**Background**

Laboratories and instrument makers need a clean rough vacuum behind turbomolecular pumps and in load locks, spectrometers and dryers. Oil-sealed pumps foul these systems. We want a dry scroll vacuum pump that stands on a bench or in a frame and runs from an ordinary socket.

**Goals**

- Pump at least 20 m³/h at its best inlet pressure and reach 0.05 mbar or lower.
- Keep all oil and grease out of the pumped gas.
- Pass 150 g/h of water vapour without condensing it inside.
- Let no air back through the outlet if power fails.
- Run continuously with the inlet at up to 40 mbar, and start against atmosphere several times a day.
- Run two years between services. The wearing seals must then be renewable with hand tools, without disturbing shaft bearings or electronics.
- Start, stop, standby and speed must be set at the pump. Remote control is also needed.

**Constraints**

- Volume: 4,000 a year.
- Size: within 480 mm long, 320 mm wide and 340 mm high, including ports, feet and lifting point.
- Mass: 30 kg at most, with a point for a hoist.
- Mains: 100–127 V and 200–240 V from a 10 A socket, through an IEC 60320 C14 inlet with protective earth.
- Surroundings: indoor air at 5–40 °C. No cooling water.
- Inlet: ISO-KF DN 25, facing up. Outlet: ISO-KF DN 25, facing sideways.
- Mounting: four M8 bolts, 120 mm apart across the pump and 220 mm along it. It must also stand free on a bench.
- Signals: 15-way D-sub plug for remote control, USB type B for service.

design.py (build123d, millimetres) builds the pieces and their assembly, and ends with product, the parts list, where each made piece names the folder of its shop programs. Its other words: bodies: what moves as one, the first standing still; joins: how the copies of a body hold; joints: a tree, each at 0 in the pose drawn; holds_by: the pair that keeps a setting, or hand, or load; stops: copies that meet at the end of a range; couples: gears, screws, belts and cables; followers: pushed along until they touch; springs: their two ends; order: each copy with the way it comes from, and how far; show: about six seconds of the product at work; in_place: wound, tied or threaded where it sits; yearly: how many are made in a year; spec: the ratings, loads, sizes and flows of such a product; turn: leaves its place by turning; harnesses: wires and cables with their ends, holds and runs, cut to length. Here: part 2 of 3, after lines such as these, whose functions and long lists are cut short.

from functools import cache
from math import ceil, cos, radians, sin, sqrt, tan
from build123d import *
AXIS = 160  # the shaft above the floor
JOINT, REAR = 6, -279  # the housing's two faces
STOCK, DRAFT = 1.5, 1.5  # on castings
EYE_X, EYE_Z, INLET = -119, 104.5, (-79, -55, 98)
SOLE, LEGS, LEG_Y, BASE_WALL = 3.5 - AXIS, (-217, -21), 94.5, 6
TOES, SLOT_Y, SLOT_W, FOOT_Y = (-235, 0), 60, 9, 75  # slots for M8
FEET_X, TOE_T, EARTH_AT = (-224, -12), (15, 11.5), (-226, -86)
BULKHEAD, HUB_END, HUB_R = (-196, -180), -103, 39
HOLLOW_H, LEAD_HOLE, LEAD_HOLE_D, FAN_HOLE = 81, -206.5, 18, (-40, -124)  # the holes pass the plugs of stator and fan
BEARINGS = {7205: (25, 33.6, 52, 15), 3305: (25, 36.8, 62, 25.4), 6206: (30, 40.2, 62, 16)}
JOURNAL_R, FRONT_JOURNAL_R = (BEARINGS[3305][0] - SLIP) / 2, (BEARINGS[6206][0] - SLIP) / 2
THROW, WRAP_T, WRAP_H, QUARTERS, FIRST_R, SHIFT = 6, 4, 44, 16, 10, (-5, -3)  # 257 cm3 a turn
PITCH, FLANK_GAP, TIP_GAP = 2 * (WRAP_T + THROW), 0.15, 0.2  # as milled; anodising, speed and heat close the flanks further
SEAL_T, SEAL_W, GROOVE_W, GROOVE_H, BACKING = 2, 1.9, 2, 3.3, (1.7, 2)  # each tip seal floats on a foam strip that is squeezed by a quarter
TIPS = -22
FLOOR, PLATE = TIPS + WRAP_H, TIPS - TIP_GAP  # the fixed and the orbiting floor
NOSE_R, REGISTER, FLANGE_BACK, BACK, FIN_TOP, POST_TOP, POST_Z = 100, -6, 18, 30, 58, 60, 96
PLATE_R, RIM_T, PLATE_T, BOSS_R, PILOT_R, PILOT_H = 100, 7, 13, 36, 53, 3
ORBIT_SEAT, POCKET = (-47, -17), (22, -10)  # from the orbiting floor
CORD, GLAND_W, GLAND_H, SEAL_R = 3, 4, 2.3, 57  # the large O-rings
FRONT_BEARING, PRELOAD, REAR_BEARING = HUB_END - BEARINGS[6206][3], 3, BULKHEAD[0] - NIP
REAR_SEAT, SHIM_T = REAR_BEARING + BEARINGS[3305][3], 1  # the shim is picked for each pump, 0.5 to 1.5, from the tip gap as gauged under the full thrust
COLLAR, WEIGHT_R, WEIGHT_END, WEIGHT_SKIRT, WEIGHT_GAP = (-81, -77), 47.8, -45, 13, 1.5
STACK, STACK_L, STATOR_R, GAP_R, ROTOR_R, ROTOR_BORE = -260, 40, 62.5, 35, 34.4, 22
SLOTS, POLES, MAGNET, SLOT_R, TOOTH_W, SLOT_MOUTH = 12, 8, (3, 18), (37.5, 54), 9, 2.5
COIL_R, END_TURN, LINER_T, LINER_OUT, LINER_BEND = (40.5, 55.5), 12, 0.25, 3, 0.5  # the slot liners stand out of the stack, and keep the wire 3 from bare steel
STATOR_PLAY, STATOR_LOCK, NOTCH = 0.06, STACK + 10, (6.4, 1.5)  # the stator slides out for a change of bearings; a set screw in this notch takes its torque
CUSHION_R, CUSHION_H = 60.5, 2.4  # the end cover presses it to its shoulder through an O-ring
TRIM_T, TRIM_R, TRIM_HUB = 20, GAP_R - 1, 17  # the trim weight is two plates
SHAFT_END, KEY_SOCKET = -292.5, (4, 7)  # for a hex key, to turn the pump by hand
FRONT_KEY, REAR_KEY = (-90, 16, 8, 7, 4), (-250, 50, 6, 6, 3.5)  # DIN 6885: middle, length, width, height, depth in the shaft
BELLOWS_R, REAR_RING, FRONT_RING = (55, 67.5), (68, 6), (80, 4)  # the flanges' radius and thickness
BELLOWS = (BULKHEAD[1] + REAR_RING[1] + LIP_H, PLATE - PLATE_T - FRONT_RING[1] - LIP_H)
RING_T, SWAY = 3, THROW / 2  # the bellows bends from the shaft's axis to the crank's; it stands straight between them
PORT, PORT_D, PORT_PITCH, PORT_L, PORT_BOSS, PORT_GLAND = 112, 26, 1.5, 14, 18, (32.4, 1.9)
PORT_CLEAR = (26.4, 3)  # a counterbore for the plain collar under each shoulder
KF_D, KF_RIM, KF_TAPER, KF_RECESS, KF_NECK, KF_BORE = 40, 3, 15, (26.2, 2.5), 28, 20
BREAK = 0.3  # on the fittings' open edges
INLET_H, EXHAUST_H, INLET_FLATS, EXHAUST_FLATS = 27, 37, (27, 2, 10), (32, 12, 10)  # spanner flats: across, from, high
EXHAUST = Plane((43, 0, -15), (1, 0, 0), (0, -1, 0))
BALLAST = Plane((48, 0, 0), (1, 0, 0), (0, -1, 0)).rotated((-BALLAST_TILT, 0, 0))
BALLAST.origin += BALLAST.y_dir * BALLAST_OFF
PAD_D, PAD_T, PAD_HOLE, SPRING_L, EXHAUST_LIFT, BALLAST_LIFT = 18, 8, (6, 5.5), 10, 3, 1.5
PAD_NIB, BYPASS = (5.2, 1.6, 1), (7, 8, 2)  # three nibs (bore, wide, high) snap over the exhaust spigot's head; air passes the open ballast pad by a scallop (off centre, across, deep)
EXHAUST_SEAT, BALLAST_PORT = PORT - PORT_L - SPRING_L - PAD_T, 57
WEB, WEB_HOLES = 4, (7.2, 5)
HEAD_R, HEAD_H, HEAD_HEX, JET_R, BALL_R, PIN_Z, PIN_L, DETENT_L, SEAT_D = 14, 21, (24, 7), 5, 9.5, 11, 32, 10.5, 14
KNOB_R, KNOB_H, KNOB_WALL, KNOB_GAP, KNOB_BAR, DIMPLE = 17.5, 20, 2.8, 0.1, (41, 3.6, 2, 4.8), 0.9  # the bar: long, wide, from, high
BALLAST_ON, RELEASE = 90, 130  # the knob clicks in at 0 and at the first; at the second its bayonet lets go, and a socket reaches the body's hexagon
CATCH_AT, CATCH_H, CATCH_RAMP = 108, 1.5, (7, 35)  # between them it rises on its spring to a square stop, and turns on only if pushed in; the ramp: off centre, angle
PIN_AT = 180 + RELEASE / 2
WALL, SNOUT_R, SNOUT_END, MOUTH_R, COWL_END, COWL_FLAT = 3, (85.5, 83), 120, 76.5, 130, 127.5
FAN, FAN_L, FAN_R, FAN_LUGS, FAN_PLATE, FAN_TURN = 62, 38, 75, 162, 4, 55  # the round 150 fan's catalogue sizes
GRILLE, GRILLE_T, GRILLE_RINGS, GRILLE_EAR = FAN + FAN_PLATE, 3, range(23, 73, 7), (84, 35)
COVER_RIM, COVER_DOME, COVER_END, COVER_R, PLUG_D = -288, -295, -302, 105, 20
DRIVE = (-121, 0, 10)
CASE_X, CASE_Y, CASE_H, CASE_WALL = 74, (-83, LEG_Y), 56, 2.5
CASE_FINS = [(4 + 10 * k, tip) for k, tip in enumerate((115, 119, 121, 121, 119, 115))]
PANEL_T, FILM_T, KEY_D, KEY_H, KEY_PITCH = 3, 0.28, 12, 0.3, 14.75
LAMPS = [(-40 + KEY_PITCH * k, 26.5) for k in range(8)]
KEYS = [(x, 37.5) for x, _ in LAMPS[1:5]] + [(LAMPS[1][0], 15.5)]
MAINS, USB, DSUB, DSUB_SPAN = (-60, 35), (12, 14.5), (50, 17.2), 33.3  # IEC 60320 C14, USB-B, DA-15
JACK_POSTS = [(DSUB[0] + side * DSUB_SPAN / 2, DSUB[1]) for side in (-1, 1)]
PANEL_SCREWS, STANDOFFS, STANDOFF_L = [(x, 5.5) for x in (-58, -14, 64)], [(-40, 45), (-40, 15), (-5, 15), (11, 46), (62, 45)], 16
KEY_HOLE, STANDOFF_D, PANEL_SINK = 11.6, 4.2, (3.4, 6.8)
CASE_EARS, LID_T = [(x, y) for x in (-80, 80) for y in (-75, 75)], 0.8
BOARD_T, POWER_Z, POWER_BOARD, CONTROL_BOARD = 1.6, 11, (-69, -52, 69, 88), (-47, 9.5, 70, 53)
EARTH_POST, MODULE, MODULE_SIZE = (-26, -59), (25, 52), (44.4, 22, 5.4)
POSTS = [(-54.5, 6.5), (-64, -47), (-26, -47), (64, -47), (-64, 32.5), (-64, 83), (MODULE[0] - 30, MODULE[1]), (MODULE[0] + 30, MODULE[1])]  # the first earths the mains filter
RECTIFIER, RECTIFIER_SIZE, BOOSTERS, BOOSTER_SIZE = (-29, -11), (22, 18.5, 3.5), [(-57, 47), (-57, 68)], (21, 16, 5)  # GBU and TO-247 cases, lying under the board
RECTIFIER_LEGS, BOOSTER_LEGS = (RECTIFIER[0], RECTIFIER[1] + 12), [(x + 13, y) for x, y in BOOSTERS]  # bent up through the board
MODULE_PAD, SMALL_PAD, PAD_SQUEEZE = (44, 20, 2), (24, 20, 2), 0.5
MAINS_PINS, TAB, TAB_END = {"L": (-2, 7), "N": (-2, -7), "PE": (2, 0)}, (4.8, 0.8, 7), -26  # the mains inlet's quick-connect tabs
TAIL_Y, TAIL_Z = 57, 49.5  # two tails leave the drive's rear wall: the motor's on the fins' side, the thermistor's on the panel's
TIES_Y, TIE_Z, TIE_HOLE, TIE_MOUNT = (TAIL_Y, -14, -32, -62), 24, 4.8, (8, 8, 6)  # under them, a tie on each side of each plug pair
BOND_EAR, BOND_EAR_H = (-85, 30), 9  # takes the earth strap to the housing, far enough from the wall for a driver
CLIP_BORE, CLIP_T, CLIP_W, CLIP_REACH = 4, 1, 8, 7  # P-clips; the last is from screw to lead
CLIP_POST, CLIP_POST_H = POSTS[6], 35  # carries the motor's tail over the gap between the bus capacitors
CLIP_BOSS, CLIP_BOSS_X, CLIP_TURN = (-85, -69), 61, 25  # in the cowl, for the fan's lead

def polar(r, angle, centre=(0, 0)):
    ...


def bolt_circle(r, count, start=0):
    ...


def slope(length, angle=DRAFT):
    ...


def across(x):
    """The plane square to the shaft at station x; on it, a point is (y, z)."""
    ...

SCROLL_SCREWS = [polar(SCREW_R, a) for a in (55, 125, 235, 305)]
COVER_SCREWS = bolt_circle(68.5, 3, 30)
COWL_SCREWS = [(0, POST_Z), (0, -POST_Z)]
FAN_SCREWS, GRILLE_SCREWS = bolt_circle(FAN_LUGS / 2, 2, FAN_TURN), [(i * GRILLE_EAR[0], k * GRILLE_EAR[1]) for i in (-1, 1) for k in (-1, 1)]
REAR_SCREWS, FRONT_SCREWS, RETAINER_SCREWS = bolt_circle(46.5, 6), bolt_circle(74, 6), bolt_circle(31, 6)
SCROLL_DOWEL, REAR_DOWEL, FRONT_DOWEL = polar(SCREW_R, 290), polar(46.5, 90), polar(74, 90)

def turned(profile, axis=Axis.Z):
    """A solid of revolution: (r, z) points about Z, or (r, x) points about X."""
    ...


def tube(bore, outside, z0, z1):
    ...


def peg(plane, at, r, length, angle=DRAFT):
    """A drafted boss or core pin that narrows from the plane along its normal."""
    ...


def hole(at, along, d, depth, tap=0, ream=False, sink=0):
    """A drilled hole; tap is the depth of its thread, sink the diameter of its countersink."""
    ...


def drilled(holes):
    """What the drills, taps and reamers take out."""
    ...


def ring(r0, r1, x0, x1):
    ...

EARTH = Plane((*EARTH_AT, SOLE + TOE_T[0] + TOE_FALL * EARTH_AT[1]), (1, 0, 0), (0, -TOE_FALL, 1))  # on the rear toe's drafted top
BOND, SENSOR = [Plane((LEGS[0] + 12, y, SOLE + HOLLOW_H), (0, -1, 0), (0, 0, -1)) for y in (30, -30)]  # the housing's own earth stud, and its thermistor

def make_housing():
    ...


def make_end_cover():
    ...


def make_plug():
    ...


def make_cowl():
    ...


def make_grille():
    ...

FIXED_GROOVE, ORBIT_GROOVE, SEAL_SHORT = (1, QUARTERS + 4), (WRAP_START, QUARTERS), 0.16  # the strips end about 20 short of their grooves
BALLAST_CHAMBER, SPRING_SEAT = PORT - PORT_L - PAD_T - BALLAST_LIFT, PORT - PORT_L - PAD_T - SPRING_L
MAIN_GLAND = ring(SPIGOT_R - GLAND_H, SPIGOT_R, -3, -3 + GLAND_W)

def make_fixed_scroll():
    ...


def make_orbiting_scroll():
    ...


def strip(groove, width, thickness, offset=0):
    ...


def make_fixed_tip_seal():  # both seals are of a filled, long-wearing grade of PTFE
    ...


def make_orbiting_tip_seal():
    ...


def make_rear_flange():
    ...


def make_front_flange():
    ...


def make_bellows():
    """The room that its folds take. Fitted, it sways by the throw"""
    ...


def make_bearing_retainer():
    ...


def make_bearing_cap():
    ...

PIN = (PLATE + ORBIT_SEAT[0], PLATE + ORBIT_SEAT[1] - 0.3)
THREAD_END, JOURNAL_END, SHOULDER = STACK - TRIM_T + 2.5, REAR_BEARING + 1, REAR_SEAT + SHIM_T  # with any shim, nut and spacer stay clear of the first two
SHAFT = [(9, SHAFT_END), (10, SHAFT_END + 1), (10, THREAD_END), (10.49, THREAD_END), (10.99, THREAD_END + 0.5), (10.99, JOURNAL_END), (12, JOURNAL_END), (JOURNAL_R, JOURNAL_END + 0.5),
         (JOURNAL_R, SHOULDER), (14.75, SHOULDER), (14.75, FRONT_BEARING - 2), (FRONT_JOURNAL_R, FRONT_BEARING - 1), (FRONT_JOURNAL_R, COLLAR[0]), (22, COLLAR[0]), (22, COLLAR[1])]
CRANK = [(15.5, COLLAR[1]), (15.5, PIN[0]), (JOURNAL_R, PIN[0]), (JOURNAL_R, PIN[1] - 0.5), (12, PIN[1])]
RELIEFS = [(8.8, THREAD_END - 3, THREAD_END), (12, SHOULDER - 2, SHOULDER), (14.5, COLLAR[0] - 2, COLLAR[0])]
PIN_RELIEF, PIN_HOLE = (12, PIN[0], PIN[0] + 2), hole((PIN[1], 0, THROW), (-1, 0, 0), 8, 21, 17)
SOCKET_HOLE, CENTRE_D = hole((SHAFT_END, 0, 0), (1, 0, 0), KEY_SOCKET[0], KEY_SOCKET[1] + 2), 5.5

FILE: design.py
def make_crankshaft():
    with BuildPart() as shaft:
        add(turned([(0, SHAFT_END), *SHAFT, (0, COLLAR[1])], Axis.X))
        add([turned(ring(r, 16, x0, x1), Axis.X) for r, x0, x1 in RELIEFS], mode=Mode.SUBTRACT)
        with Locations((0, 0, THROW)):
            add(turned([(0, COLLAR[1]), *CRANK, (0, PIN[1])], Axis.X))
            add(turned(ring(PIN_RELIEF[0], 14, *PIN_RELIEF[1:]), Axis.X), mode=Mode.SUBTRACT)
        for (x, length, width, _, depth), r in ((FRONT_KEY, 15), (REAR_KEY, ROTOR_BORE / 2)):
            with BuildSketch(Plane.XY.offset(r - depth)):
                with Locations((x, 0)):
                    SlotOverall(length, width)
            extrude(amount=depth, mode=Mode.SUBTRACT)
        add([*drilled([PIN_HOLE, SOCKET_HOLE]), turned([(0, SHAFT_END), (CENTRE_D / 2, SHAFT_END), (0, SHAFT_END + slope(CENTRE_D / 2, 60))], Axis.X)], mode=Mode.SUBTRACT)
        with BuildSketch(across(SHAFT_END)):
            RegularPolygon(KEY_SOCKET[0] / 2 + 0.03, 6, major_radius=False)
        extrude(amount=KEY_SOCKET[1], mode=Mode.SUBTRACT)
    return shaft.part


def keyed_bore(d, key, play):
    """A bore with its keyway, which lies on the crank's side."""
    with BuildSketch() as bore:
        Circle(d / 2 + play)
        Rectangle(key[2] + 2 * play, d / 2 + key[3] - key[4] + 0.3, align=(Align.CENTER, Align.MIN))
    return bore.face()


WEIGHT_X, WEIGHT_BORE = HUB_END + PRELOAD, 2 * FRONT_JOURNAL_R - 0.03  # it goes on warm
WEIGHT_HUB = COLLAR[0] - WEIGHT_X


def counterweight_casting(stock):
    with BuildPart() as weight:
        with BuildSketch(Plane.XY.offset(1)):
            Circle(WEIGHT_R)
            Circle(HUB_R + 1.7, mode=Mode.SUBTRACT)
            split(bisect_by=Plane.XZ)
        extrude(amount=-WEIGHT_SKIRT, taper=DRAFT)
        with BuildSketch(Plane.XY.offset(1)):
            Circle(WEIGHT_R)
            split(bisect_by=Plane.XZ)
            Circle(24)
        extrude(amount=WEIGHT_END - WEIGHT_X - 1, taper=DRAFT)
        add(peg(Plane.XY.offset(WEIGHT_HUB - 1), (0, THROW), BOSS_R + WEIGHT_GAP, 50, -DRAFT), mode=Mode.SUBTRACT)
        add([peg(Plane.XY.offset(WEIGHT_HUB - 1), (0, 0), 22, 1 + stock, 5), peg(Plane.XY.offset(1), (0, 0), 20, -1 - stock, 5)])
    return weight.part


def make_counterweight():
    with BuildPart() as weight:
        add(counterweight_casting(0))
        extrude(keyed_bore(WEIGHT_BORE - 0.04, FRONT_KEY, 0.02), WEIGHT_HUB, dir=(0, 0, 1), mode=Mode.SUBTRACT)
    return weight.part


def make_trim_weight():
    with BuildPart() as weight:
        with BuildSketch() as outline:
            Circle(TRIM_R)
            split(bisect_by=Plane.XZ, keep=Keep.BOTTOM)
            Circle(TRIM_HUB)
            fillet(outline.vertices().filter_by(lambda v: abs(v.Y) < 0.01), 3)
            add(keyed_bore(ROTOR_BORE, REAR_KEY, 0.15), mode=Mode.SUBTRACT)
        extrude(amount=TRIM_T / 2)
    return weight.part


SPACER = (ROTOR_BORE + 0.2, 32, REAR_BEARING - STACK - STACK_L)
WASHER, WASHER_SINK = (9, 32, 5.5), 17.92  # for an M8 head to ISO 10642


def make_spacer():
    return tube(*SPACER[:2], 0, SPACER[2])


def make_crank_washer():
    return turned([(WASHER[0] / 2, 0), (WASHER[1] / 2, 0), (WASHER[1] / 2, WASHER[2]), (WASHER_SINK / 2, WASHER[2]), (WASHER[0] / 2, WASHER[2] - (WASHER_SINK - WASHER[0]) / 2)])


def slot_half(r, inset=0):
    """Half the room between two teeth."""
    return r * tan(radians(180 / SLOTS)) - (TOOTH_W / 2 + inset) / cos(radians(180 / SLOTS))


def stator_slot(start, inset=0, corner=0):
    with BuildSketch() as slot:
        Polygon(*[(r, side * slot_half(r, inset)) for r, side in ((start, -1), (SLOT_R[1] - inset, -1), (SLOT_R[1] - inset, 1), (start, 1))], align=None)
        if corner:
            fillet(slot.vertices(), corner)
    return slot.sketch


def make_stator_core():
    with BuildPart() as core:
        with BuildSketch():
            Circle(STATOR_R - STATOR_PLAY / 2)
            Circle(GAP_R, mode=Mode.SUBTRACT)
            with PolarLocations(0, SLOTS):
                add(stator_slot(SLOT_R[0]), mode=Mode.SUBTRACT)
            with PolarLocations(36, SLOTS):
                Rectangle(4, SLOT_MOUTH, mode=Mode.SUBTRACT)
            with Locations((0, -STATOR_R)):
                Rectangle(NOTCH[0], 2 * NOTCH[1], mode=Mode.SUBTRACT)
        extrude(amount=STACK_L)
    return core.part


def make_slot_liner():
    with BuildPart() as liner:
        with BuildSketch(Plane.XY.offset(-LINER_OUT)):
            add(stator_slot(SLOT_R[0], 0, LINER_BEND + LINER_T))
            add(stator_slot(SLOT_R[0] + LINER_T, LINER_T, LINER_BEND), mode=Mode.SUBTRACT)
            with Locations((SLOT_R[0], 0)):
                Rectangle(2, SLOT_MOUTH, mode=Mode.SUBTRACT)
        extrude(amount=STACK_L + 2 * LINER_OUT)
    return liner.part


def make_winding():
    with BuildPart() as winding:
        add([turned(ring(*COIL_R, z, z + END_TURN - LINER_OUT)) for z in (-END_TURN, STACK_L + LINER_OUT)])
        chamfer(winding.edges().filter_by(GeomType.CIRCLE).filter_by(lambda e: abs(e.center().Z - STACK_L / 2) > STACK_L / 2 + LINER_OUT + 1), 2)
        with BuildSketch(Plane.XY.offset(-LINER_OUT)):
            with PolarLocations(0, SLOTS):
                add(stator_slot(COIL_R[0] + 0.1, LINER_T, LINER_BEND))
        extrude(amount=STACK_L + 2 * LINER_OUT)
    return winding.part


MAGNET_AT = 29


def make_rotor_core():
    with BuildPart() as core:
        with BuildSketch():
            Circle(ROTOR_R)
            add(keyed_bore(ROTOR_BORE, REAR_KEY, 0.02), mode=Mode.SUBTRACT)
            with PolarLocations(MAGNET_AT, POLES):
                Rectangle(MAGNET[0] + 0.1, MAGNET[1] + 0.2, align=(Align.MIN, Align.CENTER), mode=Mode.SUBTRACT)
        extrude(amount=STACK_L)
    return core.part


# ---- Ports and valves

STUB = [(PORT_D / 2 - 1, -PORT_L), (PORT_D / 2, 1 - PORT_L), (PORT_D / 2, -5.5), (11.9, -5.5), (11.9, -2.5), (PORT_D / 2, -2.5), (PORT_D / 2, 0), (PORT_BOSS, 0)]
SPIGOT_END = -PORT_L - SPRING_L - PAD_HOLE[1] + EXHAUST_LIFT


def kf_end(top):
    """ISO-KF DN 25, from the neck round to the bore."""
    rim, recess, bore, back, floor = KF_D / 2, KF_RECESS[0] / 2, KF_BORE / 2, top - KF_RIM, top - KF_RECESS[1]
    return [*[(r, back - slope(rim - r, KF_TAPER)) for r in (KF_NECK / 2, rim - BREAK)], (rim, back + BREAK), (rim, top - BREAK), (rim - BREAK, top),
            (recess + BREAK, top), (recess, top - BREAK), (recess, floor), (bore + BREAK, floor), (bore, floor - BREAK)]


INLET_BODY = [(PORT_BOSS, 1.5 - BREAK), (PORT_BOSS - BREAK, 1.5), (15, 1.5), (15, 11), (KF_NECK / 2, 12)]
EXHAUST_SPIGOT = [(2.2, SPIGOT_END), (2.9, SPIGOT_END + 0.7), (2.9, SPIGOT_END + 1), (2.5, SPIGOT_END + 1), (2.5, -PORT_L)]  # guides the valve pad; its head keeps pad and spring on
EXHAUST_BODY = [(PORT_BOSS, 19), (PORT_BOSS - 2, 21), (KF_NECK / 2, 21)]
EXHAUST_HOLES = [hole((*p, -PORT_L), (0, 0, 1), WEB_HOLES[1], WEB + 1) for p in bolt_circle(WEB_HOLES[0], 6)]


def spanner_flats(size, start, height):
    with BuildPart() as cuts:
        with BuildSketch(Plane.XY.offset(start)):
            with GridLocations(size + 8, 1, 2, 1):
                Rectangle(8, 2 * PORT_BOSS)
        extrude(amount=height)
    return cuts.part


def make_inlet_fitting():
    with BuildPart() as fitting:
        add(turned([(KF_BORE / 2, -PORT_L), *STUB, *INLET_BODY, *kf_end(INLET_H)]))
        add(spanner_flats(*INLET_FLATS), mode=Mode.SUBTRACT)
    return fitting.part


def make_exhaust_fitting():
    with BuildPart() as fitting:
        add(turned([(0, SPIGOT_END), *EXHAUST_SPIGOT, *STUB, *EXHAUST_BODY, *kf_end(EXHAUST_H), (KF_BORE / 2, WEB - PORT_L), (0, WEB - PORT_L)]))
        add(spanner_flats(*EXHAUST_FLATS), mode=Mode.SUBTRACT)
        add(drilled(EXHAUST_HOLES), mode=Mode.SUBTRACT)
    return fitting.part


def make_valve_pad():
    with BuildPart() as pad:
        add(turned([(0, 0), (PAD_D / 2, 0), (PAD_D / 2 - 0.1, PAD_T), (PAD_HOLE[0] / 2 + 0.05, PAD_T), (PAD_HOLE[0] / 2, PAD_T - PAD_HOLE[1]), (0, PAD_T - PAD_HOLE[1])]))
        with BuildSketch(Plane.XY.offset(PAD_T)):
            with PolarLocations(PAD_NIB[0] / 2, 3):
                Rectangle(1, PAD_NIB[1], align=(Align.MIN, Align.CENTER))
        extrude(amount=-PAD_NIB[2])
    return pad.part


VALVE_SPRING, DETENT_SPRING = (7.2, 0.5, SPRING_L), (3.8, 0.6, DETENT_L)  # outside, wire, fitted length


def make_valve_spring():
    return tube(VALVE_SPRING[0] - 2 * VALVE_SPRING[1], VALVE_SPRING[0], 0, VALVE_SPRING[2])


def make_detent_spring():
    return tube(DETENT_SPRING[0] - 2 * DETENT_SPRING[1], DETENT_SPRING[0], 0, DETENT_SPRING[2])


BALLAST_BODY = [(PORT_BOSS, 2), (HEAD_R, 2), (HEAD_R, HEAD_H - 0.5), (HEAD_R - 0.5, HEAD_H)]
JET_AT, BALL_AT = PIN_AT - 120, PIN_AT + 90  # toward a flat and a corner of the hexagon
JET, BALL = polar(JET_R, JET_AT), polar(BALL_R, BALL_AT)
BALL_Z = HEAD_H + KNOB_GAP + DIMPLE - 2
JET_SEAT, BALL_SEAT = (6.2, 1.15), (4.1, HEAD_H - BALL_Z + 1.5 + DETENT_L)  # across, deep
BALLAST_HOLES = [hole((*JET, -PORT_L), (0, 0, 1), 3, PORT_L + HEAD_H - 5), hole((*JET, HEAD_H), (0, 0, -1), 1.2, 6),  # the small one meters 12 l/min
                 hole((*polar(HEAD_R, PIN_AT), PIN_Z), (*polar(-1, PIN_AT), 0), 3, 2 * HEAD_R + 2, ream=True)]


def head_hexagon():
    return RegularPolygon(HEAD_HEX[0] / 2, 6, major_radius=False, rotation=BALL_AT, mode=Mode.PRIVATE)


def make_ballast_body():
    with BuildPart() as body:
        add(turned([(0, 1 - PORT_L), (SEAT_D / 2, 1 - PORT_L), (SEAT_D / 2, -PORT_L), *STUB, *BALLAST_BODY, (0, HEAD_H)]))
        with BuildSketch(Plane.XY.offset(HEAD_H)):
            Circle(PORT_BOSS)
            add(head_hexagon(), mode=Mode.SUBTRACT)
        extrude(amount=-HEAD_HEX[1], mode=Mode.SUBTRACT)
        add([Pos(*at, HEAD_H) * tube(0, d, -depth, 0) for at, (d, depth) in ((JET, JET_SEAT), (BALL, BALL_SEAT))], mode=Mode.SUBTRACT)
        add(drilled(BALLAST_HOLES), mode=Mode.SUBTRACT)
    return body.part


@cache
def knob_shapes():
    """The knob's outside, its inside with air groove, detent dimples and ways out for the stop pin, and one of the two slots for that pin. Its ceiling is z = 0."""
    skirt, bore, ledge = KNOB_WALL - KNOB_H, HEAD_R + 0.12, PIN_Z - HEAD_H - KNOB_GAP - 1.53
    with BuildPart() as outside:
        add(peg(Plane.XY.offset(skirt), (0, 0), KNOB_R + 0.2, KNOB_H, 1))
        fillet(outside.edges().sort_by(Axis.Z)[-1], 0.7)
        with BuildSketch(Plane.XY.offset(KNOB_BAR[2])):
            SlotOverall(*KNOB_BAR[:2])
        extrude(amount=KNOB_BAR[3], taper=5)
    with BuildPart() as room:
        add(peg(Plane.XY, (0, 0), bore, skirt - 1, -0.6))
        with BuildSketch(Plane.XY.offset(1)):
            with PolarLocations(JET_R + 3.9, 1, JET_AT - BALLAST_ON):
                SlotOverall(10.2, 2.4)
        extrude(amount=-2, taper=-1)
        with BuildSketch(Plane.XY.offset(ledge + 1)):
            RectangleRounded(PIN_L + 0.5, 3.6, 0.3, rotation=PIN_AT - RELEASE)
        extrude(amount=skirt - ledge - 2, taper=-0.6)
        with Locations([polar(BALL_R, BALL_AT - turn) for turn in (0, BALLAST_ON)]):
            mouth = 2 * sqrt(2) - 2 + DIMPLE + 0.02  # flanks at 45 degrees
            Cone(mouth, mouth - DIMPLE - 0.2, DIMPLE + 0.2, align=(Align.CENTER, Align.CENTER, Align.MIN))
    with BuildPart() as slot:  # it also lets the air in
        with BuildSketch(Plane.XY.offset(ledge)):  # the catch, sunk in its ledge
            apex = (1.5 / sin(radians(PIN_AT - CATCH_AT)), 0)
            Polygon(apex, *[polar(40, angle, apex) for angle in (PIN_AT - CATCH_AT, 180)], align=None)
            Circle(HEAD_R - 1, mode=Mode.SUBTRACT)
        extrude(amount=-CATCH_H)
        split(bisect_by=Plane((0, CATCH_RAMP[0], ledge), z_dir=(0, slope(1, CATCH_RAMP[1]), 1)))
        with BuildSketch(Plane.XY.offset(ledge)):
            apex = (1.5 / sin(radians(RELEASE / 2)), 0)
            Polygon(apex, *[polar(40, angle, apex) for angle in (PIN_AT - RELEASE, 180, PIN_AT)], align=None)
            Circle(HEAD_R - 1, mode=Mode.SUBTRACT)
        extrude(amount=5.5)
    return outside.part, room.part, slot.part


def make_ballast_knob():
    outside, room, slot = knob_shapes()
    with BuildPart() as knob:
        add(outside)
        add([room, slot, Rot(0, 0, 180) * slot], mode=Mode.SUBTRACT)
    return knob.part


# ---- Drive

def case_wall(side, y, z):
    """A seat on the case's drafted front (1) or rear (-1) wall; its x points down."""
    return Plane((side * (CASE_X - 0.9 + z / CASE_H), y, z), (0, 0, -1), (side, 0, 0))


FAN_LEAD, MOTOR_LEAD, SENSOR_LEAD = LEADS = [case_wall(1, FAN_HOLE[0], FAN_HOLE[1] + AXIS - DRIVE[2]), *[case_wall(-1, y, TAIL_Z) for y in (TAIL_Y, -TAIL_Y)]]
TIE_SEATS = [case_wall(-1, y, TIE_Z) for y in TIES_Y]
CASE_HOLES = [*[hole((*p, POWER_Z), (0, 0, -1), 3, 8.6, 7.3) for p in POSTS], hole((*EARTH_POST, POWER_Z + 2), (0, 0, -1), 4, 10.2, 8.6), hole((*BOND_EAR, CASE_H), (0, 0, -1), 4, BOND_EAR_H + 3, BOND_EAR_H + 1.5),
              *[hole((*p, CASE_H), (0, 0, -1), 4.5, 6) for p in CASE_EARS], *[hole((x, CASE_Y[0], z), (0, 1, 0), 3, 8, 6.5) for x, z in PANEL_SCREWS],
              *[hole(seat.origin, -seat.z_dir, d, 5) for seats, d in ((LEADS, 8), (TIE_SEATS, TIE_HOLE)) for seat in seats]]
COOLED = [(MODULE, MODULE_SIZE, MODULE_PAD), (RECTIFIER, RECTIFIER_SIZE, SMALL_PAD), *[(at, BOOSTER_SIZE, SMALL_PAD) for at in BOOSTERS]]
PEDESTALS = [(at, (pad[0] - 1, pad[1] - 1), POWER_Z - size[2] - pad[2] + PAD_SQUEEZE) for at, size, pad in COOLED]


@cache
def case_shapes():
    """The finned tray's outside, and the room inside it."""
    with BuildPart() as outside:
        with BuildSketch(Plane.XZ.offset(-CASE_Y[1])):
            Polygon((1 - CASE_X, 0), (CASE_X - 1, 0), (CASE_X, CASE_H), (-CASE_X, CASE_H), align=None)
        extrude(amount=CASE_Y[1] - CASE_Y[0])
        for z, tip in CASE_FINS:
            with BuildSketch(Plane.XZ.offset(-CASE_Y[1])):
                with Locations((0, z)):
                    SlotOverall(2 * CASE_X - 6, 3.6)
            extrude(amount=CASE_Y[1] - tip, taper=1.8)
        with BuildSketch(Plane.XY.offset(CASE_H)):
            with Locations([(0, y) for x, y in CASE_EARS if x > 0]):
                SlotOverall(2 * CASE_EARS[-1][0] + 11, 11)
        extrude(amount=-4, taper=3)
        with BuildSketch(Plane.XY.offset(CASE_H)):
            SlotCenterPoint((-CASE_X, BOND_EAR[1]), BOND_EAR, 10)
        extrude(amount=-BOND_EAR_H, taper=3)
    with BuildPart() as room:
        with BuildSketch(Plane.XY.offset(CASE_WALL)):
            with Locations((0, CASE_Y[1] - CASE_WALL - 1.6)):
                RectangleRounded(2 * (CASE_X - CASE_WALL - 1.2), 200, 2, align=(Align.CENTER, Align.MAX))
        extrude(amount=CASE_H, taper=-1.5)
        add([*[peg(Plane.XY, p, 3.9, POWER_Z, 3) for p in POSTS], peg(Plane.XY, EARTH_POST, 5, POWER_Z + 2, 3)], mode=Mode.SUBTRACT)
        add(peg(Plane.XY.offset(POWER_Z + 2), EARTH_POST, 1.5, -8, 2))  # cored, so that the earth screw's thread is sound
        for at, size, top in [*PEDESTALS, *[((x, CASE_Y[0]), (8, 22), z + 3.5) for x, z in PANEL_SCREWS]]:
            with BuildSketch():
                with Locations(at):
                    RectangleRounded(*size, 2)
            extrude(amount=top, taper=3, mode=Mode.SUBTRACT)
    return outside.part, room.part


def make_drive_case():
    outside, room = case_shapes()
    with BuildPart() as case:
        add(outside)
        add([room, *drilled(CASE_HOLES)], mode=Mode.SUBTRACT)
    return case.part


def make_drive_lid():
    with BuildPart() as lid:
        with BuildSketch():
            with Locations((0, (sum(CASE_Y) - PANEL_T) / 2)):
                RectangleRounded(2 * CASE_X, CASE_Y[1] - CASE_Y[0] + PANEL_T, 1)
            with Locations([(0, y) for x, y in CASE_EARS if x > 0]):
                SlotOverall(2 * CASE_EARS[-1][0] + 11, 11)
            with Locations(CASE_EARS):
                Circle(2.4, mode=Mode.SUBTRACT)
        extrude(amount=LID_T)
    return lid.part


def d_shell(long, high):
    with BuildSketch() as shell:
        Trapezoid(long, high, 80, rotation=180)
        fillet(shell.vertices(), 2.2)
    return shell.face()


def panel_face(margin):
    """The outline and the openings that panel and film share."""
    with BuildSketch() as face:
        with Locations((0, CASE_H / 2)):
            RectangleRounded(2 * (CASE_X - margin), CASE_H - 2 * margin, 1)
        for at, size in ((MAINS, (20.2 + 2.4 * margin, 27.7)), (USB, (13, 12))):
            with Locations(at):
                RectangleRounded(*size, 0.8, mode=Mode.SUBTRACT)
        with Locations(DSUB):
            add(d_shell(27.6, 9.8), mode=Mode.SUBTRACT)
        with Locations(LAMPS + JACK_POSTS):
            Circle(1.65, mode=Mode.SUBTRACT)
    return face.face()


def make_panel():
    with BuildPart() as panel:
        extrude(panel_face(0), PANEL_T, dir=(0, 0, 1))
        with Locations([(*p, PANEL_T) for p in KEYS]):
            Hole(KEY_HOLE / 2)
        with Locations([(*p, PANEL_T) for p in STANDOFFS]):
            Hole(STANDOFF_D / 2)
        with Locations([(*p, PANEL_T) for p in PANEL_SCREWS]):
            CounterSinkHole(PANEL_SINK[0] / 2, PANEL_SINK[1] / 2, counter_sink_angle=90)
    return panel.part


def key_dome(z):
    """An embossed key's face, from height z."""
    return turned([(0, z), (KEY_D / 2, z), (KEY_D / 2 - KEY_H, z + KEY_H), (0, z + KEY_H)])


def make_keypad():
    with BuildPart() as film:
        extrude(panel_face(0.5), FILM_T, dir=(0, 0, 1))
        with Locations(KEYS):
            add(key_dome(FILM_T))
            add(key_dome(0), mode=Mode.SUBTRACT)
    return film.part


def board(corners, screws, legs):
    with BuildPart() as part:
        with BuildSketch():
            with Locations(corners[:2]):
                Rectangle(corners[2] - corners[0], corners[3] - corners[1], align=Align.MIN)
            with Locations(screws):
                Circle(1.6, mode=Mode.SUBTRACT)
            for d, places in legs:
                with Locations(places):
                    Circle(d / 2, mode=Mode.SUBTRACT)
        extrude(amount=BOARD_T)
    return part.part


def make_power_board():
    module = [(MODULE[0] + x, MODULE[1] + 12.6) for x in (-20.5, -15.8, -11.1, -6.4, 0.1, 6.6, 11.3, 16, 20.7)]  # its power pins
    boosters = [(x, y + 5.45 * k) for x, y in BOOSTER_LEGS for k in (-1, 0, 1)]
    return board(POWER_BOARD, POSTS, [(1.5, module + boosters), (1.6, [(RECTIFIER_LEGS[0] + 5.08 * (k - 1.5), RECTIFIER_LEGS[1]) for k in range(4)])])


def make_control_board():
    return board(CONTROL_BOARD, STANDOFFS + JACK_POSTS, [(2.3, [(USB[0] + side * 6, USB[1]) for side in (-1, 1)])])


# ---- Bought parts

UP = (Align.CENTER, Align.CENTER, Align.MIN)
PANEL_GAP = STANDOFF_L - PANEL_T

def screw(d, length, head=None):
    """ISO 4762, or with another head's profile."""
    r = {3: 2.75, 4: 3.5, 5: 4.25, 6: 5}.get(d)
    head = head or [(d / 2, 0), (r, 0), (r, 0.9 * d), (r - 0.1 * d, d)]
    with BuildPart() as part:
        add(turned([(0, -length), (0.4 * d, -length), (d / 2, 0.1 * d - length), *head, (0, head[-1][1])]))
        with BuildSketch(Plane.XY.offset(head[-1][1])):
            RegularPolygon(0.42 * d, 6)
        extrude(amount=-0.45 * d, mode=Mode.SUBTRACT)
    return part.part


def sunk_screw(d, length):
    return screw(d, length, [(d / 2, -0.62 * d), (1.12 * d, 0)])


def hexagon(flats, bore, z0, z1):
    with BuildPart() as part:
        with BuildSketch(Plane.XY.offset(z0)):
            RegularPolygon(flats / 2, 6, major_radius=False)
            Circle(bore / 2, mode=Mode.SUBTRACT)
        extrude(amount=z1 - z0)
    return part.part


def bearing(number):
    bore, land, outside, width = BEARINGS[number]
    with BuildPart() as inner:
        add(tube(bore, land, 0, width))
        add(tube(land - 2, outside, width / 2 - 2.1, width / 2 + 2.1), mode=Mode.SUBTRACT)
    with BuildPart() as outer:
        add([tube(land + 0.2, outside, 0, width), tube(land - 1.96, outside, width / 2 - 2, width / 2 + 2)])
    return inner.part, outer.part


def o_ring(bore, cord):
    return Solid.make_torus((bore + cord) / 2, cord / 2)


def key(sizes):
    with BuildPart() as part:
        with BuildSketch():
            SlotOverall(*sizes[1:3])
        extrude(amount=sizes[3])
    return part.part


def lifting_eye():
    with BuildPart() as eye:
        add(turned([(0, -12), (4, -12), (4, 0), (11, 0), (11, 7), (8, 10), (0, 10)]))
        with Locations(Plane.XZ.shift_origin((0, 0, 21))):
            Torus(12.2, 4.3)
    return eye.part


def fan_frame():
    with BuildPart() as frame:
        with BuildSketch():
            SlotCenterToCenter(FAN_LUGS, 10, rotation=FAN_TURN)
            Circle(FAN_R - 1, mode=Mode.SUBTRACT)
            with PolarLocations(48, 4, 45):
                Rectangle(52, 5)
            with Locations(FAN_SCREWS):
                Circle(2.15, mode=Mode.SUBTRACT)
        extrude(amount=FAN_PLATE)
        add([turned(ring(FAN_R - 3, FAN_R, 0, FAN_L)), tube(0, 50, 0, 30)])
    return frame.part


def fan_impeller():
    with BuildPart() as impeller:
        with Locations((0, 0, 21)):
            with PolarLocations(48, 7):
                Box(46, 38, 1.6, rotation=(42, 0, 0))
        add(tube(0, 2 * FAN_R - 9, 0, FAN_L), mode=Mode.INTERSECT)
        add(tube(0, 56, 7, 36))
        add(tube(0, 50.2, 0, 30.1), mode=Mode.SUBTRACT)
    return impeller.part


def mains_inlet():
    with BuildPart() as inlet:
        Box(22.6, 30.4, 2.5, align=UP)
        with BuildSketch():
            RectangleRounded(20, 27.5, 1)
        extrude(amount=-19)
        chamfer(inlet.edges().group_by(Axis.Z)[0], 0.8)
        with BuildSketch(Plane.XZ):  # snap barbs
            Polygon((-10, -9), (10, -9), (10.6, -PANEL_T - FILM_T), (-10.6, -PANEL_T - FILM_T), align=None)
        extrude(amount=4, both=True)
        with BuildSketch(Plane.XY.offset(2.5)) as mouth:
            Rectangle(16.3, 24.3)
            chamfer(mouth.vertices().group_by(Axis.X)[-1], 4.5)
        extrude(amount=-17, mode=Mode.SUBTRACT)
        with Locations([(*p, TAB_END) for p in MAINS_PINS.values()]):
            Box(*TAB, align=UP)
            with Locations((0, 0, TAB[2])):
                Box(4, 2, 17, align=UP)
    return inlet.part


def usb_socket():
    with BuildPart() as socket:
        Box(12, 11, STANDOFF_L + 0.3, align=UP)
        with BuildSketch(Plane.XY.offset(STANDOFF_L + 0.3)) as mouth:
            Rectangle(8.5, 7.8)
            chamfer(mouth.vertices().group_by(Axis.Y)[-1], 1.5)
            Rectangle(5.6, 3.2, mode=Mode.SUBTRACT)
        extrude(amount=-9, mode=Mode.SUBTRACT)
    return socket.part


def dsub_plug():
    with BuildPart() as plug:
        with BuildSketch():
            RectangleRounded(39.2, 12.5, 1)
            with GridLocations(DSUB_SPAN, 1, 2, 1):
                Circle(2.84 / 2, mode=Mode.SUBTRACT)
        extrude(amount=PANEL_GAP)
        extrude(Pos(0, 0, PANEL_GAP) * d_shell(27.2, 9.4), 6, dir=(0, 0, 1))
        extrude(Pos(0, 0, PANEL_GAP) * d_shell(26.2, 8.4), 6, dir=(0, 0, 1), mode=Mode.SUBTRACT)
        for y, count in ((1.42, 8), (-1.42, 7)):
            with Locations((0, y, PANEL_GAP)):
                with GridLocations(2.77, 1, count, 1):
                    Cylinder(0.5, 5.3, align=UP)
    return plug.part


def jack_post():
    with BuildPart() as post:
        add([hexagon(4.75, 2.84, 0, 3.2), tube(0, 2.84, -8, 0.5)])
    return post.part


SLEEVE_L, SOCKET_BACK, FAN_PLUG_END, LUG_MOUTH = 18, -8, 44, (12, 0, 1.8)


def grommet():
    return turned([(2.6, -4.8), (3.7, -4.8), (4.6, -2.6), (4, -2.6), (4, 0), (5.5, 0), (5.5, 1.6), (2.6, 1.6)])


def lead_sleeve():
    r, bore = LEAD_HOLE_D / 2, CLIP_BORE / 2
    return turned([(bore + 3, -SLEEVE_L), (r - 0.4, -SLEEVE_L), (r + 0.6, 1.4 - SLEEVE_L), (r + 0.1, 1.4 - SLEEVE_L), (r + 0.1, 0), (r + 1.5, 0), (r + 1.5, 2), (bore, 2), (bore, -6)])


def fan_socket():
    return turned([(0, SOCKET_BACK), (3.5, SOCKET_BACK), (3.7, -5), (4.5, -2.8), (4, -2.8), (4, 0), (5.5, 0), (5.5, 2), (3.25, 2), (3.25, 9), (0, 9)])


def fan_plug():
    return turned([(3.25, 2), (4.75, 2), (4.75, FAN_PLUG_END - 4), (3, FAN_PLUG_END), (0, FAN_PLUG_END), (0, 9), (3.25, 9)])


def tie_mount():
    """A saddle on a barbed stem; the lead lies along x."""
    r = TIE_HOLE / 2
    with BuildPart() as mount:
        Box(*TIE_MOUNT, align=UP)
        with Locations((0, 0, TIE_MOUNT[2] - 2.5)):
            Box(4, TIE_MOUNT[1], 2, mode=Mode.SUBTRACT)
        add(turned([(0, 0), (r, 0), (r, -2.8), (r + 0.5, -2.8), (r - 0.8, -5), (0, -5)]))
    return mount.part


CLIP_EYE = (CLIP_REACH, 0, CLIP_BORE / 2 + CLIP_T)


def cable_clip():
    """A P-clip about its screw; the lead lies along y."""
    with BuildPart() as clip:
        with BuildSketch(Plane.XZ):
            with Locations((-CLIP_W / 2, 0)):
                Rectangle(CLIP_REACH + CLIP_W / 2, 2 * CLIP_T, align=Align.MIN)
            with Locations(CLIP_EYE[::2]):
                Circle(CLIP_BORE / 2 + CLIP_T)
                Circle(CLIP_BORE / 2, mode=Mode.SUBTRACT)
        extrude(amount=CLIP_W / 2, both=True)
        Hole(1.85)
    return clip.part


def clip_post():
    with BuildPart() as post:
        add([hexagon(5.5, 3, 0, CLIP_POST_H), tube(0, 3, -8, CLIP_POST_H - 9)])
        chamfer(post.edges().group_by(Axis.Z)[0], 0.5)
    return post.part


def thermistor():
    with BuildPart() as probe:
        add([hexagon(8, 2, 0, 4), tube(0, 4, -6, 4)])
    return probe.part


def ring_lug():
    with BuildPart() as lug:
        with BuildSketch():
            SlotCenterPoint((4, 0), (8, 0), 3.4)
            Circle(4)
            Circle(2.15, mode=Mode.SUBTRACT)
        extrude(amount=0.8)
        add(Pos(*LUG_MOUTH) * Rot(0, 90, 0) * tube(0, 3.4, -6, 0))
    return lug.part


def lamp():
    return turned([(0, 0), (2, 0), (2, PANEL_GAP), (1.5, PANEL_GAP), (1.5, PANEL_GAP + 3), (1, PANEL_GAP + 3.9), (0, PANEL_GAP + 4.2)])


# ---- Places

PUMP, FLIP = Pos(0, 0, AXIS), Rot(180, 0, 0)
CASE = Pos(*DRIVE)
FACE = CASE * Plane.XZ.offset(-CASE_Y[0]).location  # the panel's back
TOP_PORT, SIDE_PORT, AIR_PORT = PUMP * Pos(*INLET), PUMP * EXHAUST.offset(PORT).location, PUMP * BALLAST.offset(PORT).location
STUDS = [PUMP * EARTH.location, CASE * Pos(*EARTH_POST, POWER_Z + 2) * Rot(0, 0, 180),  # the user's earth and the mains'
         CASE * Pos(*BOND_EAR, CASE_H - BOND_EAR_H) * FLIP * Rot(0, 0, 115), PUMP * BOND.location]  # the two ends of the earth strap
CUT_OUT = PUMP * across(STACK + STACK_L + END_TURN).location * Pos(*polar(sum(COIL_R) / 2, 210))  # on the end turns
CLIPS = [CASE * Pos(*CLIP_POST, POWER_Z + BOARD_T + CLIP_POST_H) * Rot(0, 0, 90), PUMP * across(CLIP_BOSS_X).location * Pos(*CLIP_BOSS) * FLIP * Rot(0, 0, CLIP_TURN)]


def on_shaft(x, at=(0, 0)):
    """A piece's z along the shaft, toward the fan."""
    return PUMP * across(x).location * Pos(*at)


def on_crank(z, at=(0, 0)):
    """The same on the crank pin, z from the orbiting floor."""
    return on_shaft(PLATE + z, (at[0], at[1] + THROW))


def spot(place, x=0, y=0, z=0):
    return [round(v, 3) for v in (place * Pos(x, y, z)).position]


def copies(name, count):
    return [f"{name}-{k + 1}" for k in range(count)]


if __name__ == "__main__":
    orbit_inner, orbit_outer = bearing(7205)
    front_inner, front_outer = bearing(6206)
    rear_inner, rear_outer = bearing(3305)
    pad, spring, trim, dowel, led, post = make_valve_pad(), make_valve_spring(), make_trim_weight(), tube(0, 4, 0, 20), lamp(), jack_post()
    magnet, foot = Solid.make_box(*MAGNET, STACK_L), turned([(0, 0), (6, 0), (5.05, -3.5), (0, -3.5)])
    lug, bush, liner, vented_screw = ring_lug(), grommet(), make_slot_liner(), screw(4, 10) - tube(0, 1, -10, 4)
    mount, clip = tie_mount(), cable_clip()
    m3, m4, m5, m6 = screw(3, 8), screw(4, 12), screw(5, 30), screw(6, 25)
    cover_screw, earth_screw, panel_screw = screw(5, 16), screw(4, 8), sunk_screw(3, 8)
    fan_screw = screw(3.5, 13, [(1.75, 0), (3.3, 0), (3.3, 1.6), (2.2, 2.9)])
    bellows_seal, port_seal, standoff, washer = o_ring(2 * SEAL_R, CORD), o_ring(PORT_D, 2.5), tube(3, STANDOFF_D, 0, STANDOFF_L), tube(4.3, 8, 0, 0.8)
    assembly = Compound(children=[
        PUMP * make_housing(),  # Housing-1
        PUMP * make_end_cover(),  # End cover-1
        *[on_shaft(REAR - 6, p) * FLIP * cover_screw for p in COVER_SCREWS],  # Cover screw
        on_shaft(COVER_END + 3) * FLIP * make_plug(),  # Plug-1
        PUMP * make_cowl(),  # Cowl-1
        *[on_shaft(POST_TOP + WALL, p) * m4 for p in COWL_SCREWS],  # Cowl screw
        on_shaft(FAN) * fan_frame(),  # Fan-1
        on_shaft(FAN) * fan_impeller(),  # Fan impeller-1
        on_shaft(GRILLE) * make_grille(),  # Grille-1
        *[on_shaft(GRILLE, p) * FLIP * fan_screw for p in GRILLE_SCREWS],  # Grille screw
        *[on_shaft(FAN, p) * FLIP * fan_screw for p in FAN_SCREWS],  # Fan screw
        PUMP * make_fixed_scroll(),  # Fixed scroll-1
        on_shaft(PLATE) * make_fixed_tip_seal(),  # Fixed tip seal-1
        on_shaft(TIPS + GROOVE_H - BACKING[1]) * strip(FIXED_GROOVE, *BACKING, -PITCH / 2),  # Fixed seal backing-1
        on_shaft(MAIN_GLAND[0][1] + GLAND_W / 2) * o_ring(209, CORD),  # Main O-ring-1
        *[on_shaft(FLANGE_BACK, p) * m6 for p in SCROLL_SCREWS],  # Scroll screw
        on_shaft(JOINT - 8, SCROLL_DOWEL) * dowel,  # Dowel-1
        on_shaft(BULKHEAD[1] - 14, REAR_DOWEL) * dowel,  # Dowel-2
        on_crank(-PLATE_T - 13, FRONT_DOWEL) * dowel,  # Dowel-3
        on_crank(0) * make_orbiting_scroll(),  # Orbiting scroll-1
        on_crank(WRAP_H + TIP_GAP - SEAL_T) * make_orbiting_tip_seal(),  # Orbiting tip seal-1
        on_crank(WRAP_H - GROOVE_H) * strip(ORBIT_GROOVE, *BACKING),  # Orbiting seal backing-1
        on_shaft(BULKHEAD[1]) * make_rear_flange(),  # Rear flange-1
        on_shaft(BELLOWS[0], (0, SWAY)) * make_bellows(),  # Bellows-1
        on_crank(-PLATE_T) * Rot(0, 180, 0) * make_front_flange(),  # Front flange-1
        on_shaft(BULKHEAD[1] - GLAND_H / 2) * bellows_seal,  # Bellows O-ring-1
        on_crank(GLAND_H / 2 - PLATE_T) * bellows_seal,  # Bellows O-ring-2
        *[on_crank(-PLATE_T - FRONT_RING[1], p) * FLIP * vented_screw for p in FRONT_SCREWS],  # Flange screw
        on_crank(ORBIT_SEAT[0] - RING_T) * make_bearing_retainer(),  # Bearing retainer-1
        *[on_crank(ORBIT_SEAT[0] - RING_T, p) * FLIP * m4 for p in RETAINER_SCREWS],  # Retainer screw
        *[on_crank(ORBIT_SEAT[0] + 15 * k) * orbit_inner for k in range(2)],  # Orbit bearing inner
        *[on_crank(ORBIT_SEAT[0] + 15 * k) * orbit_outer for k in range(2)],  # Orbit bearing outer
        on_crank(ORBIT_SEAT[1]) * make_crank_washer(),  # Crank washer-1
        on_crank(ORBIT_SEAT[1] + WASHER[2]) * sunk_screw(8, 20),  # Crank screw-1
        PUMP * make_crankshaft(),  # Crankshaft-1
        PUMP * Pos(FRONT_KEY[0], 0, 15 - FRONT_KEY[4]) * key(FRONT_KEY),  # Weight key-1
        on_shaft(WEIGHT_X) * make_counterweight(),  # Counterweight-1
        on_shaft(FRONT_BEARING) * front_inner,  # Front bearing inner-1
        on_shaft(FRONT_BEARING) * front_outer,  # Front bearing outer-1
        on_shaft(HUB_END) * tube(30.5, 39, 0, PRELOAD),  # Preload spring-1
        on_shaft(SHOULDER - SHIM_T) * tube(25.1, 35, 0, SHIM_T),  # Shim-1
        on_shaft(REAR_BEARING) * rear_inner,  # Rear bearing inner-1
        on_shaft(REAR_BEARING) * rear_outer,  # Rear bearing outer-1
        on_shaft(REAR_BEARING - RING_T) * make_bearing_cap(),  # Bearing cap-1
        *[on_shaft(REAR_BEARING - RING_T, p) * FLIP * m5 for p in REAR_SCREWS],  # Cap screw
        on_shaft(STACK + STACK_L) * make_spacer(),  # Spacer-1
        PUMP * Pos(REAR_KEY[0], 0, ROTOR_BORE / 2 - REAR_KEY[4]) * key(REAR_KEY),  # Rotor key-1
        on_shaft(STACK) * make_stator_core(),  # Stator core-1
        PUMP * Pos(STATOR_LOCK, 0, NOTCH[1] - STATOR_R - 12) * FLIP * tube(0, 6, -12, 0),  # Stator screw-1
        on_shaft(STACK - CUSHION_H / 2) * o_ring(2 * CUSHION_R - CORD, CORD),  # Stator O-ring-1
        *[on_shaft(STACK) * Rot(0, 0, 360 * k / SLOTS) * liner for k in range(SLOTS)],  # Slot liner
        on_shaft(STACK) * make_winding(),  # Winding-1
        CUT_OUT * tube(0, 9, 0, 4.5),  # Thermal switch-1
        PUMP * Pos(LEAD_HOLE, 0, SOLE + HOLLOW_H) * FLIP * lead_sleeve(),  # Lead sleeve-1
        PUMP * SENSOR.location * thermistor(),  # Thermistor-1
        on_shaft(STACK) * make_rotor_core(),  # Rotor core-1
        *[on_shaft(STACK) * Rot(0, 0, 360 * k / POLES) * Pos(MAGNET_AT, -MAGNET[1] / 2) * magnet for k in range(POLES)],  # Magnet
        *[on_shaft(STACK - k * TRIM_T / 2) * trim for k in (1, 2)],  # Trim weight
        on_shaft(STACK - TRIM_T - 10) * hexagon(30, 20, 0, 10),  # Shaft nut-1
        TOP_PORT * Rot(0, 0, 65) * make_inlet_fitting(),  # Inlet fitting-1
        SIDE_PORT * make_exhaust_fitting(),  # Exhaust fitting-1
        *[port * Pos(0, 0, -PORT_GLAND[1] / 2) * port_seal for port in (TOP_PORT, SIDE_PORT, AIR_PORT)],  # Port O-ring
        SIDE_PORT * Pos(0, 0, EXHAUST_SEAT - PORT) * pad,  # Valve pad-1
        SIDE_PORT * Pos(0, 0, -PORT_L - SPRING_L) * spring,  # Valve spring-1
        AIR_PORT * Pos(0, 0, -PORT_L) * FLIP * pad,  # Valve pad-2
        AIR_PORT * Pos(0, 0, SPRING_SEAT - PORT) * spring,  # Valve spring-2
        AIR_PORT * make_ballast_body(),  # Ballast body-1
        AIR_PORT * Pos(*JET, HEAD_H + (KNOB_GAP - JET_SEAT[1]) / 2) * o_ring(3, 1.5),  # Jet O-ring-1
        AIR_PORT * Pos(*BALL, HEAD_H - BALL_SEAT[1]) * make_detent_spring(),  # Detent spring-1
        AIR_PORT * Pos(*BALL, BALL_Z) * Solid.make_sphere(2),  # Detent ball-1
        AIR_PORT * Pos(0, 0, HEAD_H + KNOB_GAP) * make_ballast_knob(),  # Ballast knob-1
        AIR_PORT * Rot(0, 0, PIN_AT) * Pos(-PIN_L / 2, 0, PIN_Z) * Rot(0, 90, 0) * tube(0, 3, 0, PIN_L),  # Stop pin-1
        PUMP * Pos(EYE_X, 0, EYE_Z) * lifting_eye(),  # Lifting eye-1
        *[PUMP * Pos(x, y, SOLE) * foot for x in FEET_X for y in (-FOOT_Y, FOOT_Y)],  # Foot
        *[stud * washer for stud in STUDS],  # Earth washer
        *[stud * Pos(0, 0, 0.8) * lug for stud in STUDS[1:]],  # Earth lug
        *[stud * Pos(0, 0, 1.6 if k else 0.8) * earth_screw for k, stud in enumerate(STUDS)],  # Earth screw
        CASE * make_drive_case(),  # Drive case-1
        CASE * Pos(0, 0, CASE_H) * make_drive_lid(),  # Drive lid-1
        *[CASE * lead.location * bush for lead in LEADS[1:]],  # Grommet
        *[CASE * seat.location * mount for seat in TIE_SEATS],  # Tie mount
        CASE * Pos(*CLIP_POST, POWER_Z + BOARD_T) * clip_post(),  # Clip post-1
        *[place * clip for place in CLIPS],  # Cable clip
        CLIPS[0] * Pos(0, 0, 2 * CLIP_T) * m3,  # Post screw-1
        CLIPS[1] * Pos(0, 0, 2 * CLIP_T) * fan_screw,  # Clip screw-1
        CASE * FAN_LEAD.location * fan_socket(),  # Fan socket-1
        CASE * FAN_LEAD.location * fan_plug(),  # Fan plug-1
        *[CASE * Pos(*p, CASE_H - 4) * FLIP * m4 for p in CASE_EARS],  # Case screw
        CASE * Pos(*MODULE, PEDESTALS[0][2]) * Box(*MODULE_PAD, align=UP),  # Thermal pad-1
        *[CASE * Pos(*at, top) * Box(*SMALL_PAD, align=UP) for at, _, top in PEDESTALS[1:]],  # Small thermal pad
        CASE * Pos(*RECTIFIER, POWER_Z - RECTIFIER_SIZE[2]) * Box(*RECTIFIER_SIZE, align=UP),  # Rectifier-1
        CASE * Pos(*BOOSTERS[0], POWER_Z - BOOSTER_SIZE[2]) * Box(*BOOSTER_SIZE, align=UP),  # Boost transistor-1
        CASE * Pos(*BOOSTERS[1], POWER_Z - BOOSTER_SIZE[2]) * Box(*BOOSTER_SIZE, align=UP),  # Boost diode-1
        CASE * Pos(*MODULE, POWER_Z - MODULE_SIZE[2]) * Box(*MODULE_SIZE, align=UP),  # Power module-1
        CASE * Pos(0, 0, POWER_Z) * make_power_board(),  # Power board-1
        *[CASE * Pos(*p, POWER_Z + BOARD_T) * m3 for p in POSTS if p != CLIP_POST],  # Power board screw
        FACE * make_panel(),  # Panel-1
        FACE * Pos(0, 0, PANEL_T) * make_keypad(),  # Keypad-1
        *[FACE * Pos(*p, PANEL_T) * panel_screw for p in PANEL_SCREWS],  # Panel screw
        *[FACE * Pos(*p, PANEL_T) * FLIP * standoff for p in STANDOFFS],  # Standoff
        FACE * Pos(0, 0, -PANEL_GAP - BOARD_T) * make_control_board(),  # Control board-1
        *[FACE * Pos(*p, -PANEL_GAP - BOARD_T) * FLIP * m3 for p in STANDOFFS],  # Control board screw
        *[FACE * Pos(*p, -PANEL_GAP) * led for p in LAMPS],  # LED
        FACE * Pos(*USB, -PANEL_GAP) * usb_socket(),  # USB socket-1
        FACE * Pos(*DSUB, -PANEL_GAP) * dsub_plug(),  # D-sub plug-1
        *[FACE * Pos(*p, PANEL_T + FILM_T) * post for p in JACK_POSTS],  # Jack post
        FACE * Pos(*MAINS, PANEL_T + FILM_T) * mains_inlet(),  # Mains inlet-1
    ])


def made(name, material, finish, threads=()):
    return {name: {"folder": name.lower().replace(" ", "_"), "material": material, "finish": finish, **({"threads": list(threads)} if threads else {})}}


def thread(male, d, pitch, start, end):
    return {"male": male, "d": d, "pitch": pitch, "from": list(start), "to": list(end)}


def unit(name, finish, material, grams, **more):
    return {"bought": name, "finish": finish, "material": material, "grams": grams, **more}


def put(names, way, travel):
    return {"put": [names] if isinstance(names, str) else names, "from": list(way), "travel": travel}


FRONT, BEHIND, ABOVE, BELOW, NEAR, FAR = (1, 0, 0), (-1, 0, 0), (0, 0, 1), (0, 0, -1), (0, -1, 0), (0, 1, 0)
AIR = tuple(BALLAST.z_dir)
STUB_THREAD = [thread(True, PORT_D, PORT_PITCH, (0, 0, -5.5), (0, 0, -PORT_L))]
PORT_THREADS = [thread(False, PORT_D, PORT_PITCH, p.from_local_coords((0, 0, -PORT_CLEAR[1])), p.from_local_coords((0, 0, -PORT_L - 1))) for p in (Plane(INLET), EXHAUST.offset(PORT), BALLAST.offset(PORT))]
FAN_UNIT = "axial fan 150 x 38, two lugs 162 apart, 24 V 12 W, with PWM input and tacho"
ORBIT_UNIT, REAR_UNIT = "angular contact ball bearing 7205 B 2RS, 25 x 52 x 15, matched so that its fit gives a light preload", "double-row angular contact ball bearing 3305 2RS C3, 25 x 62 x 25.4"
FRONT_UNIT = "deep-groove ball bearing 6206 2Z C3, 30 x 62 x 16, greased for life"
FOAM = "expanded PTFE foam strip 1.7 x 2, cut to length"
MAINS_IN, MOTOR_OUT, SWITCH_IN, LINK = (-42, -45), (25, 79), (62, 38), (46, -45)  # the boards' connectors
FAN_OUT, CONTROL_LINK, SENSOR_IN = (36, 48), (50, 47), (-34, 32)
POWER_PARTS, PADS = ["Power module-1", "Rectifier-1", "Boost transistor-1", "Boost diode-1"], ["Thermal pad-1", *copies("Small thermal pad", 3)]


# ---- Harnesses. Drive, stator and cowl are each wired and tested on the bench, and meet at plugs

def way(place, x=0, y=0, z=0):
    return [round(v, 3) for v in ((place * Pos(x, y, z)).position - place.position).normalized()]


def header(board, ref, **more):
    return {"board": f"{board} board-1", "ref": ref, **more}


def tab(pin):
    return {"on": "Mains inlet-1", "by": f"spade {TAB[0]}", "at": spot(FACE * Pos(*MAINS, PANEL_T + FILM_T), *MAINS_PINS[pin], TAB_END), "out": FAR, "row": FRONT}


def earth_ring(k):
    return {"on": f"Earth screw-{k + 1}", "drawn": f"Earth lug-{k}", "by": "ring M4", "at": spot(STUDS[k] * Pos(0, 0, 0.8), *LUG_MOUTH), "out": way(STUDS[k], 1)}


def inline(pair, out, mate):
    """Half of a plug pair in the rear duct, joined from below once the drive is in and earthed."""
    return {"by": pair[0], "at": pair[1], "out": out, "row": pair[2], "mates": mate, "after": "Earth screw-3"}
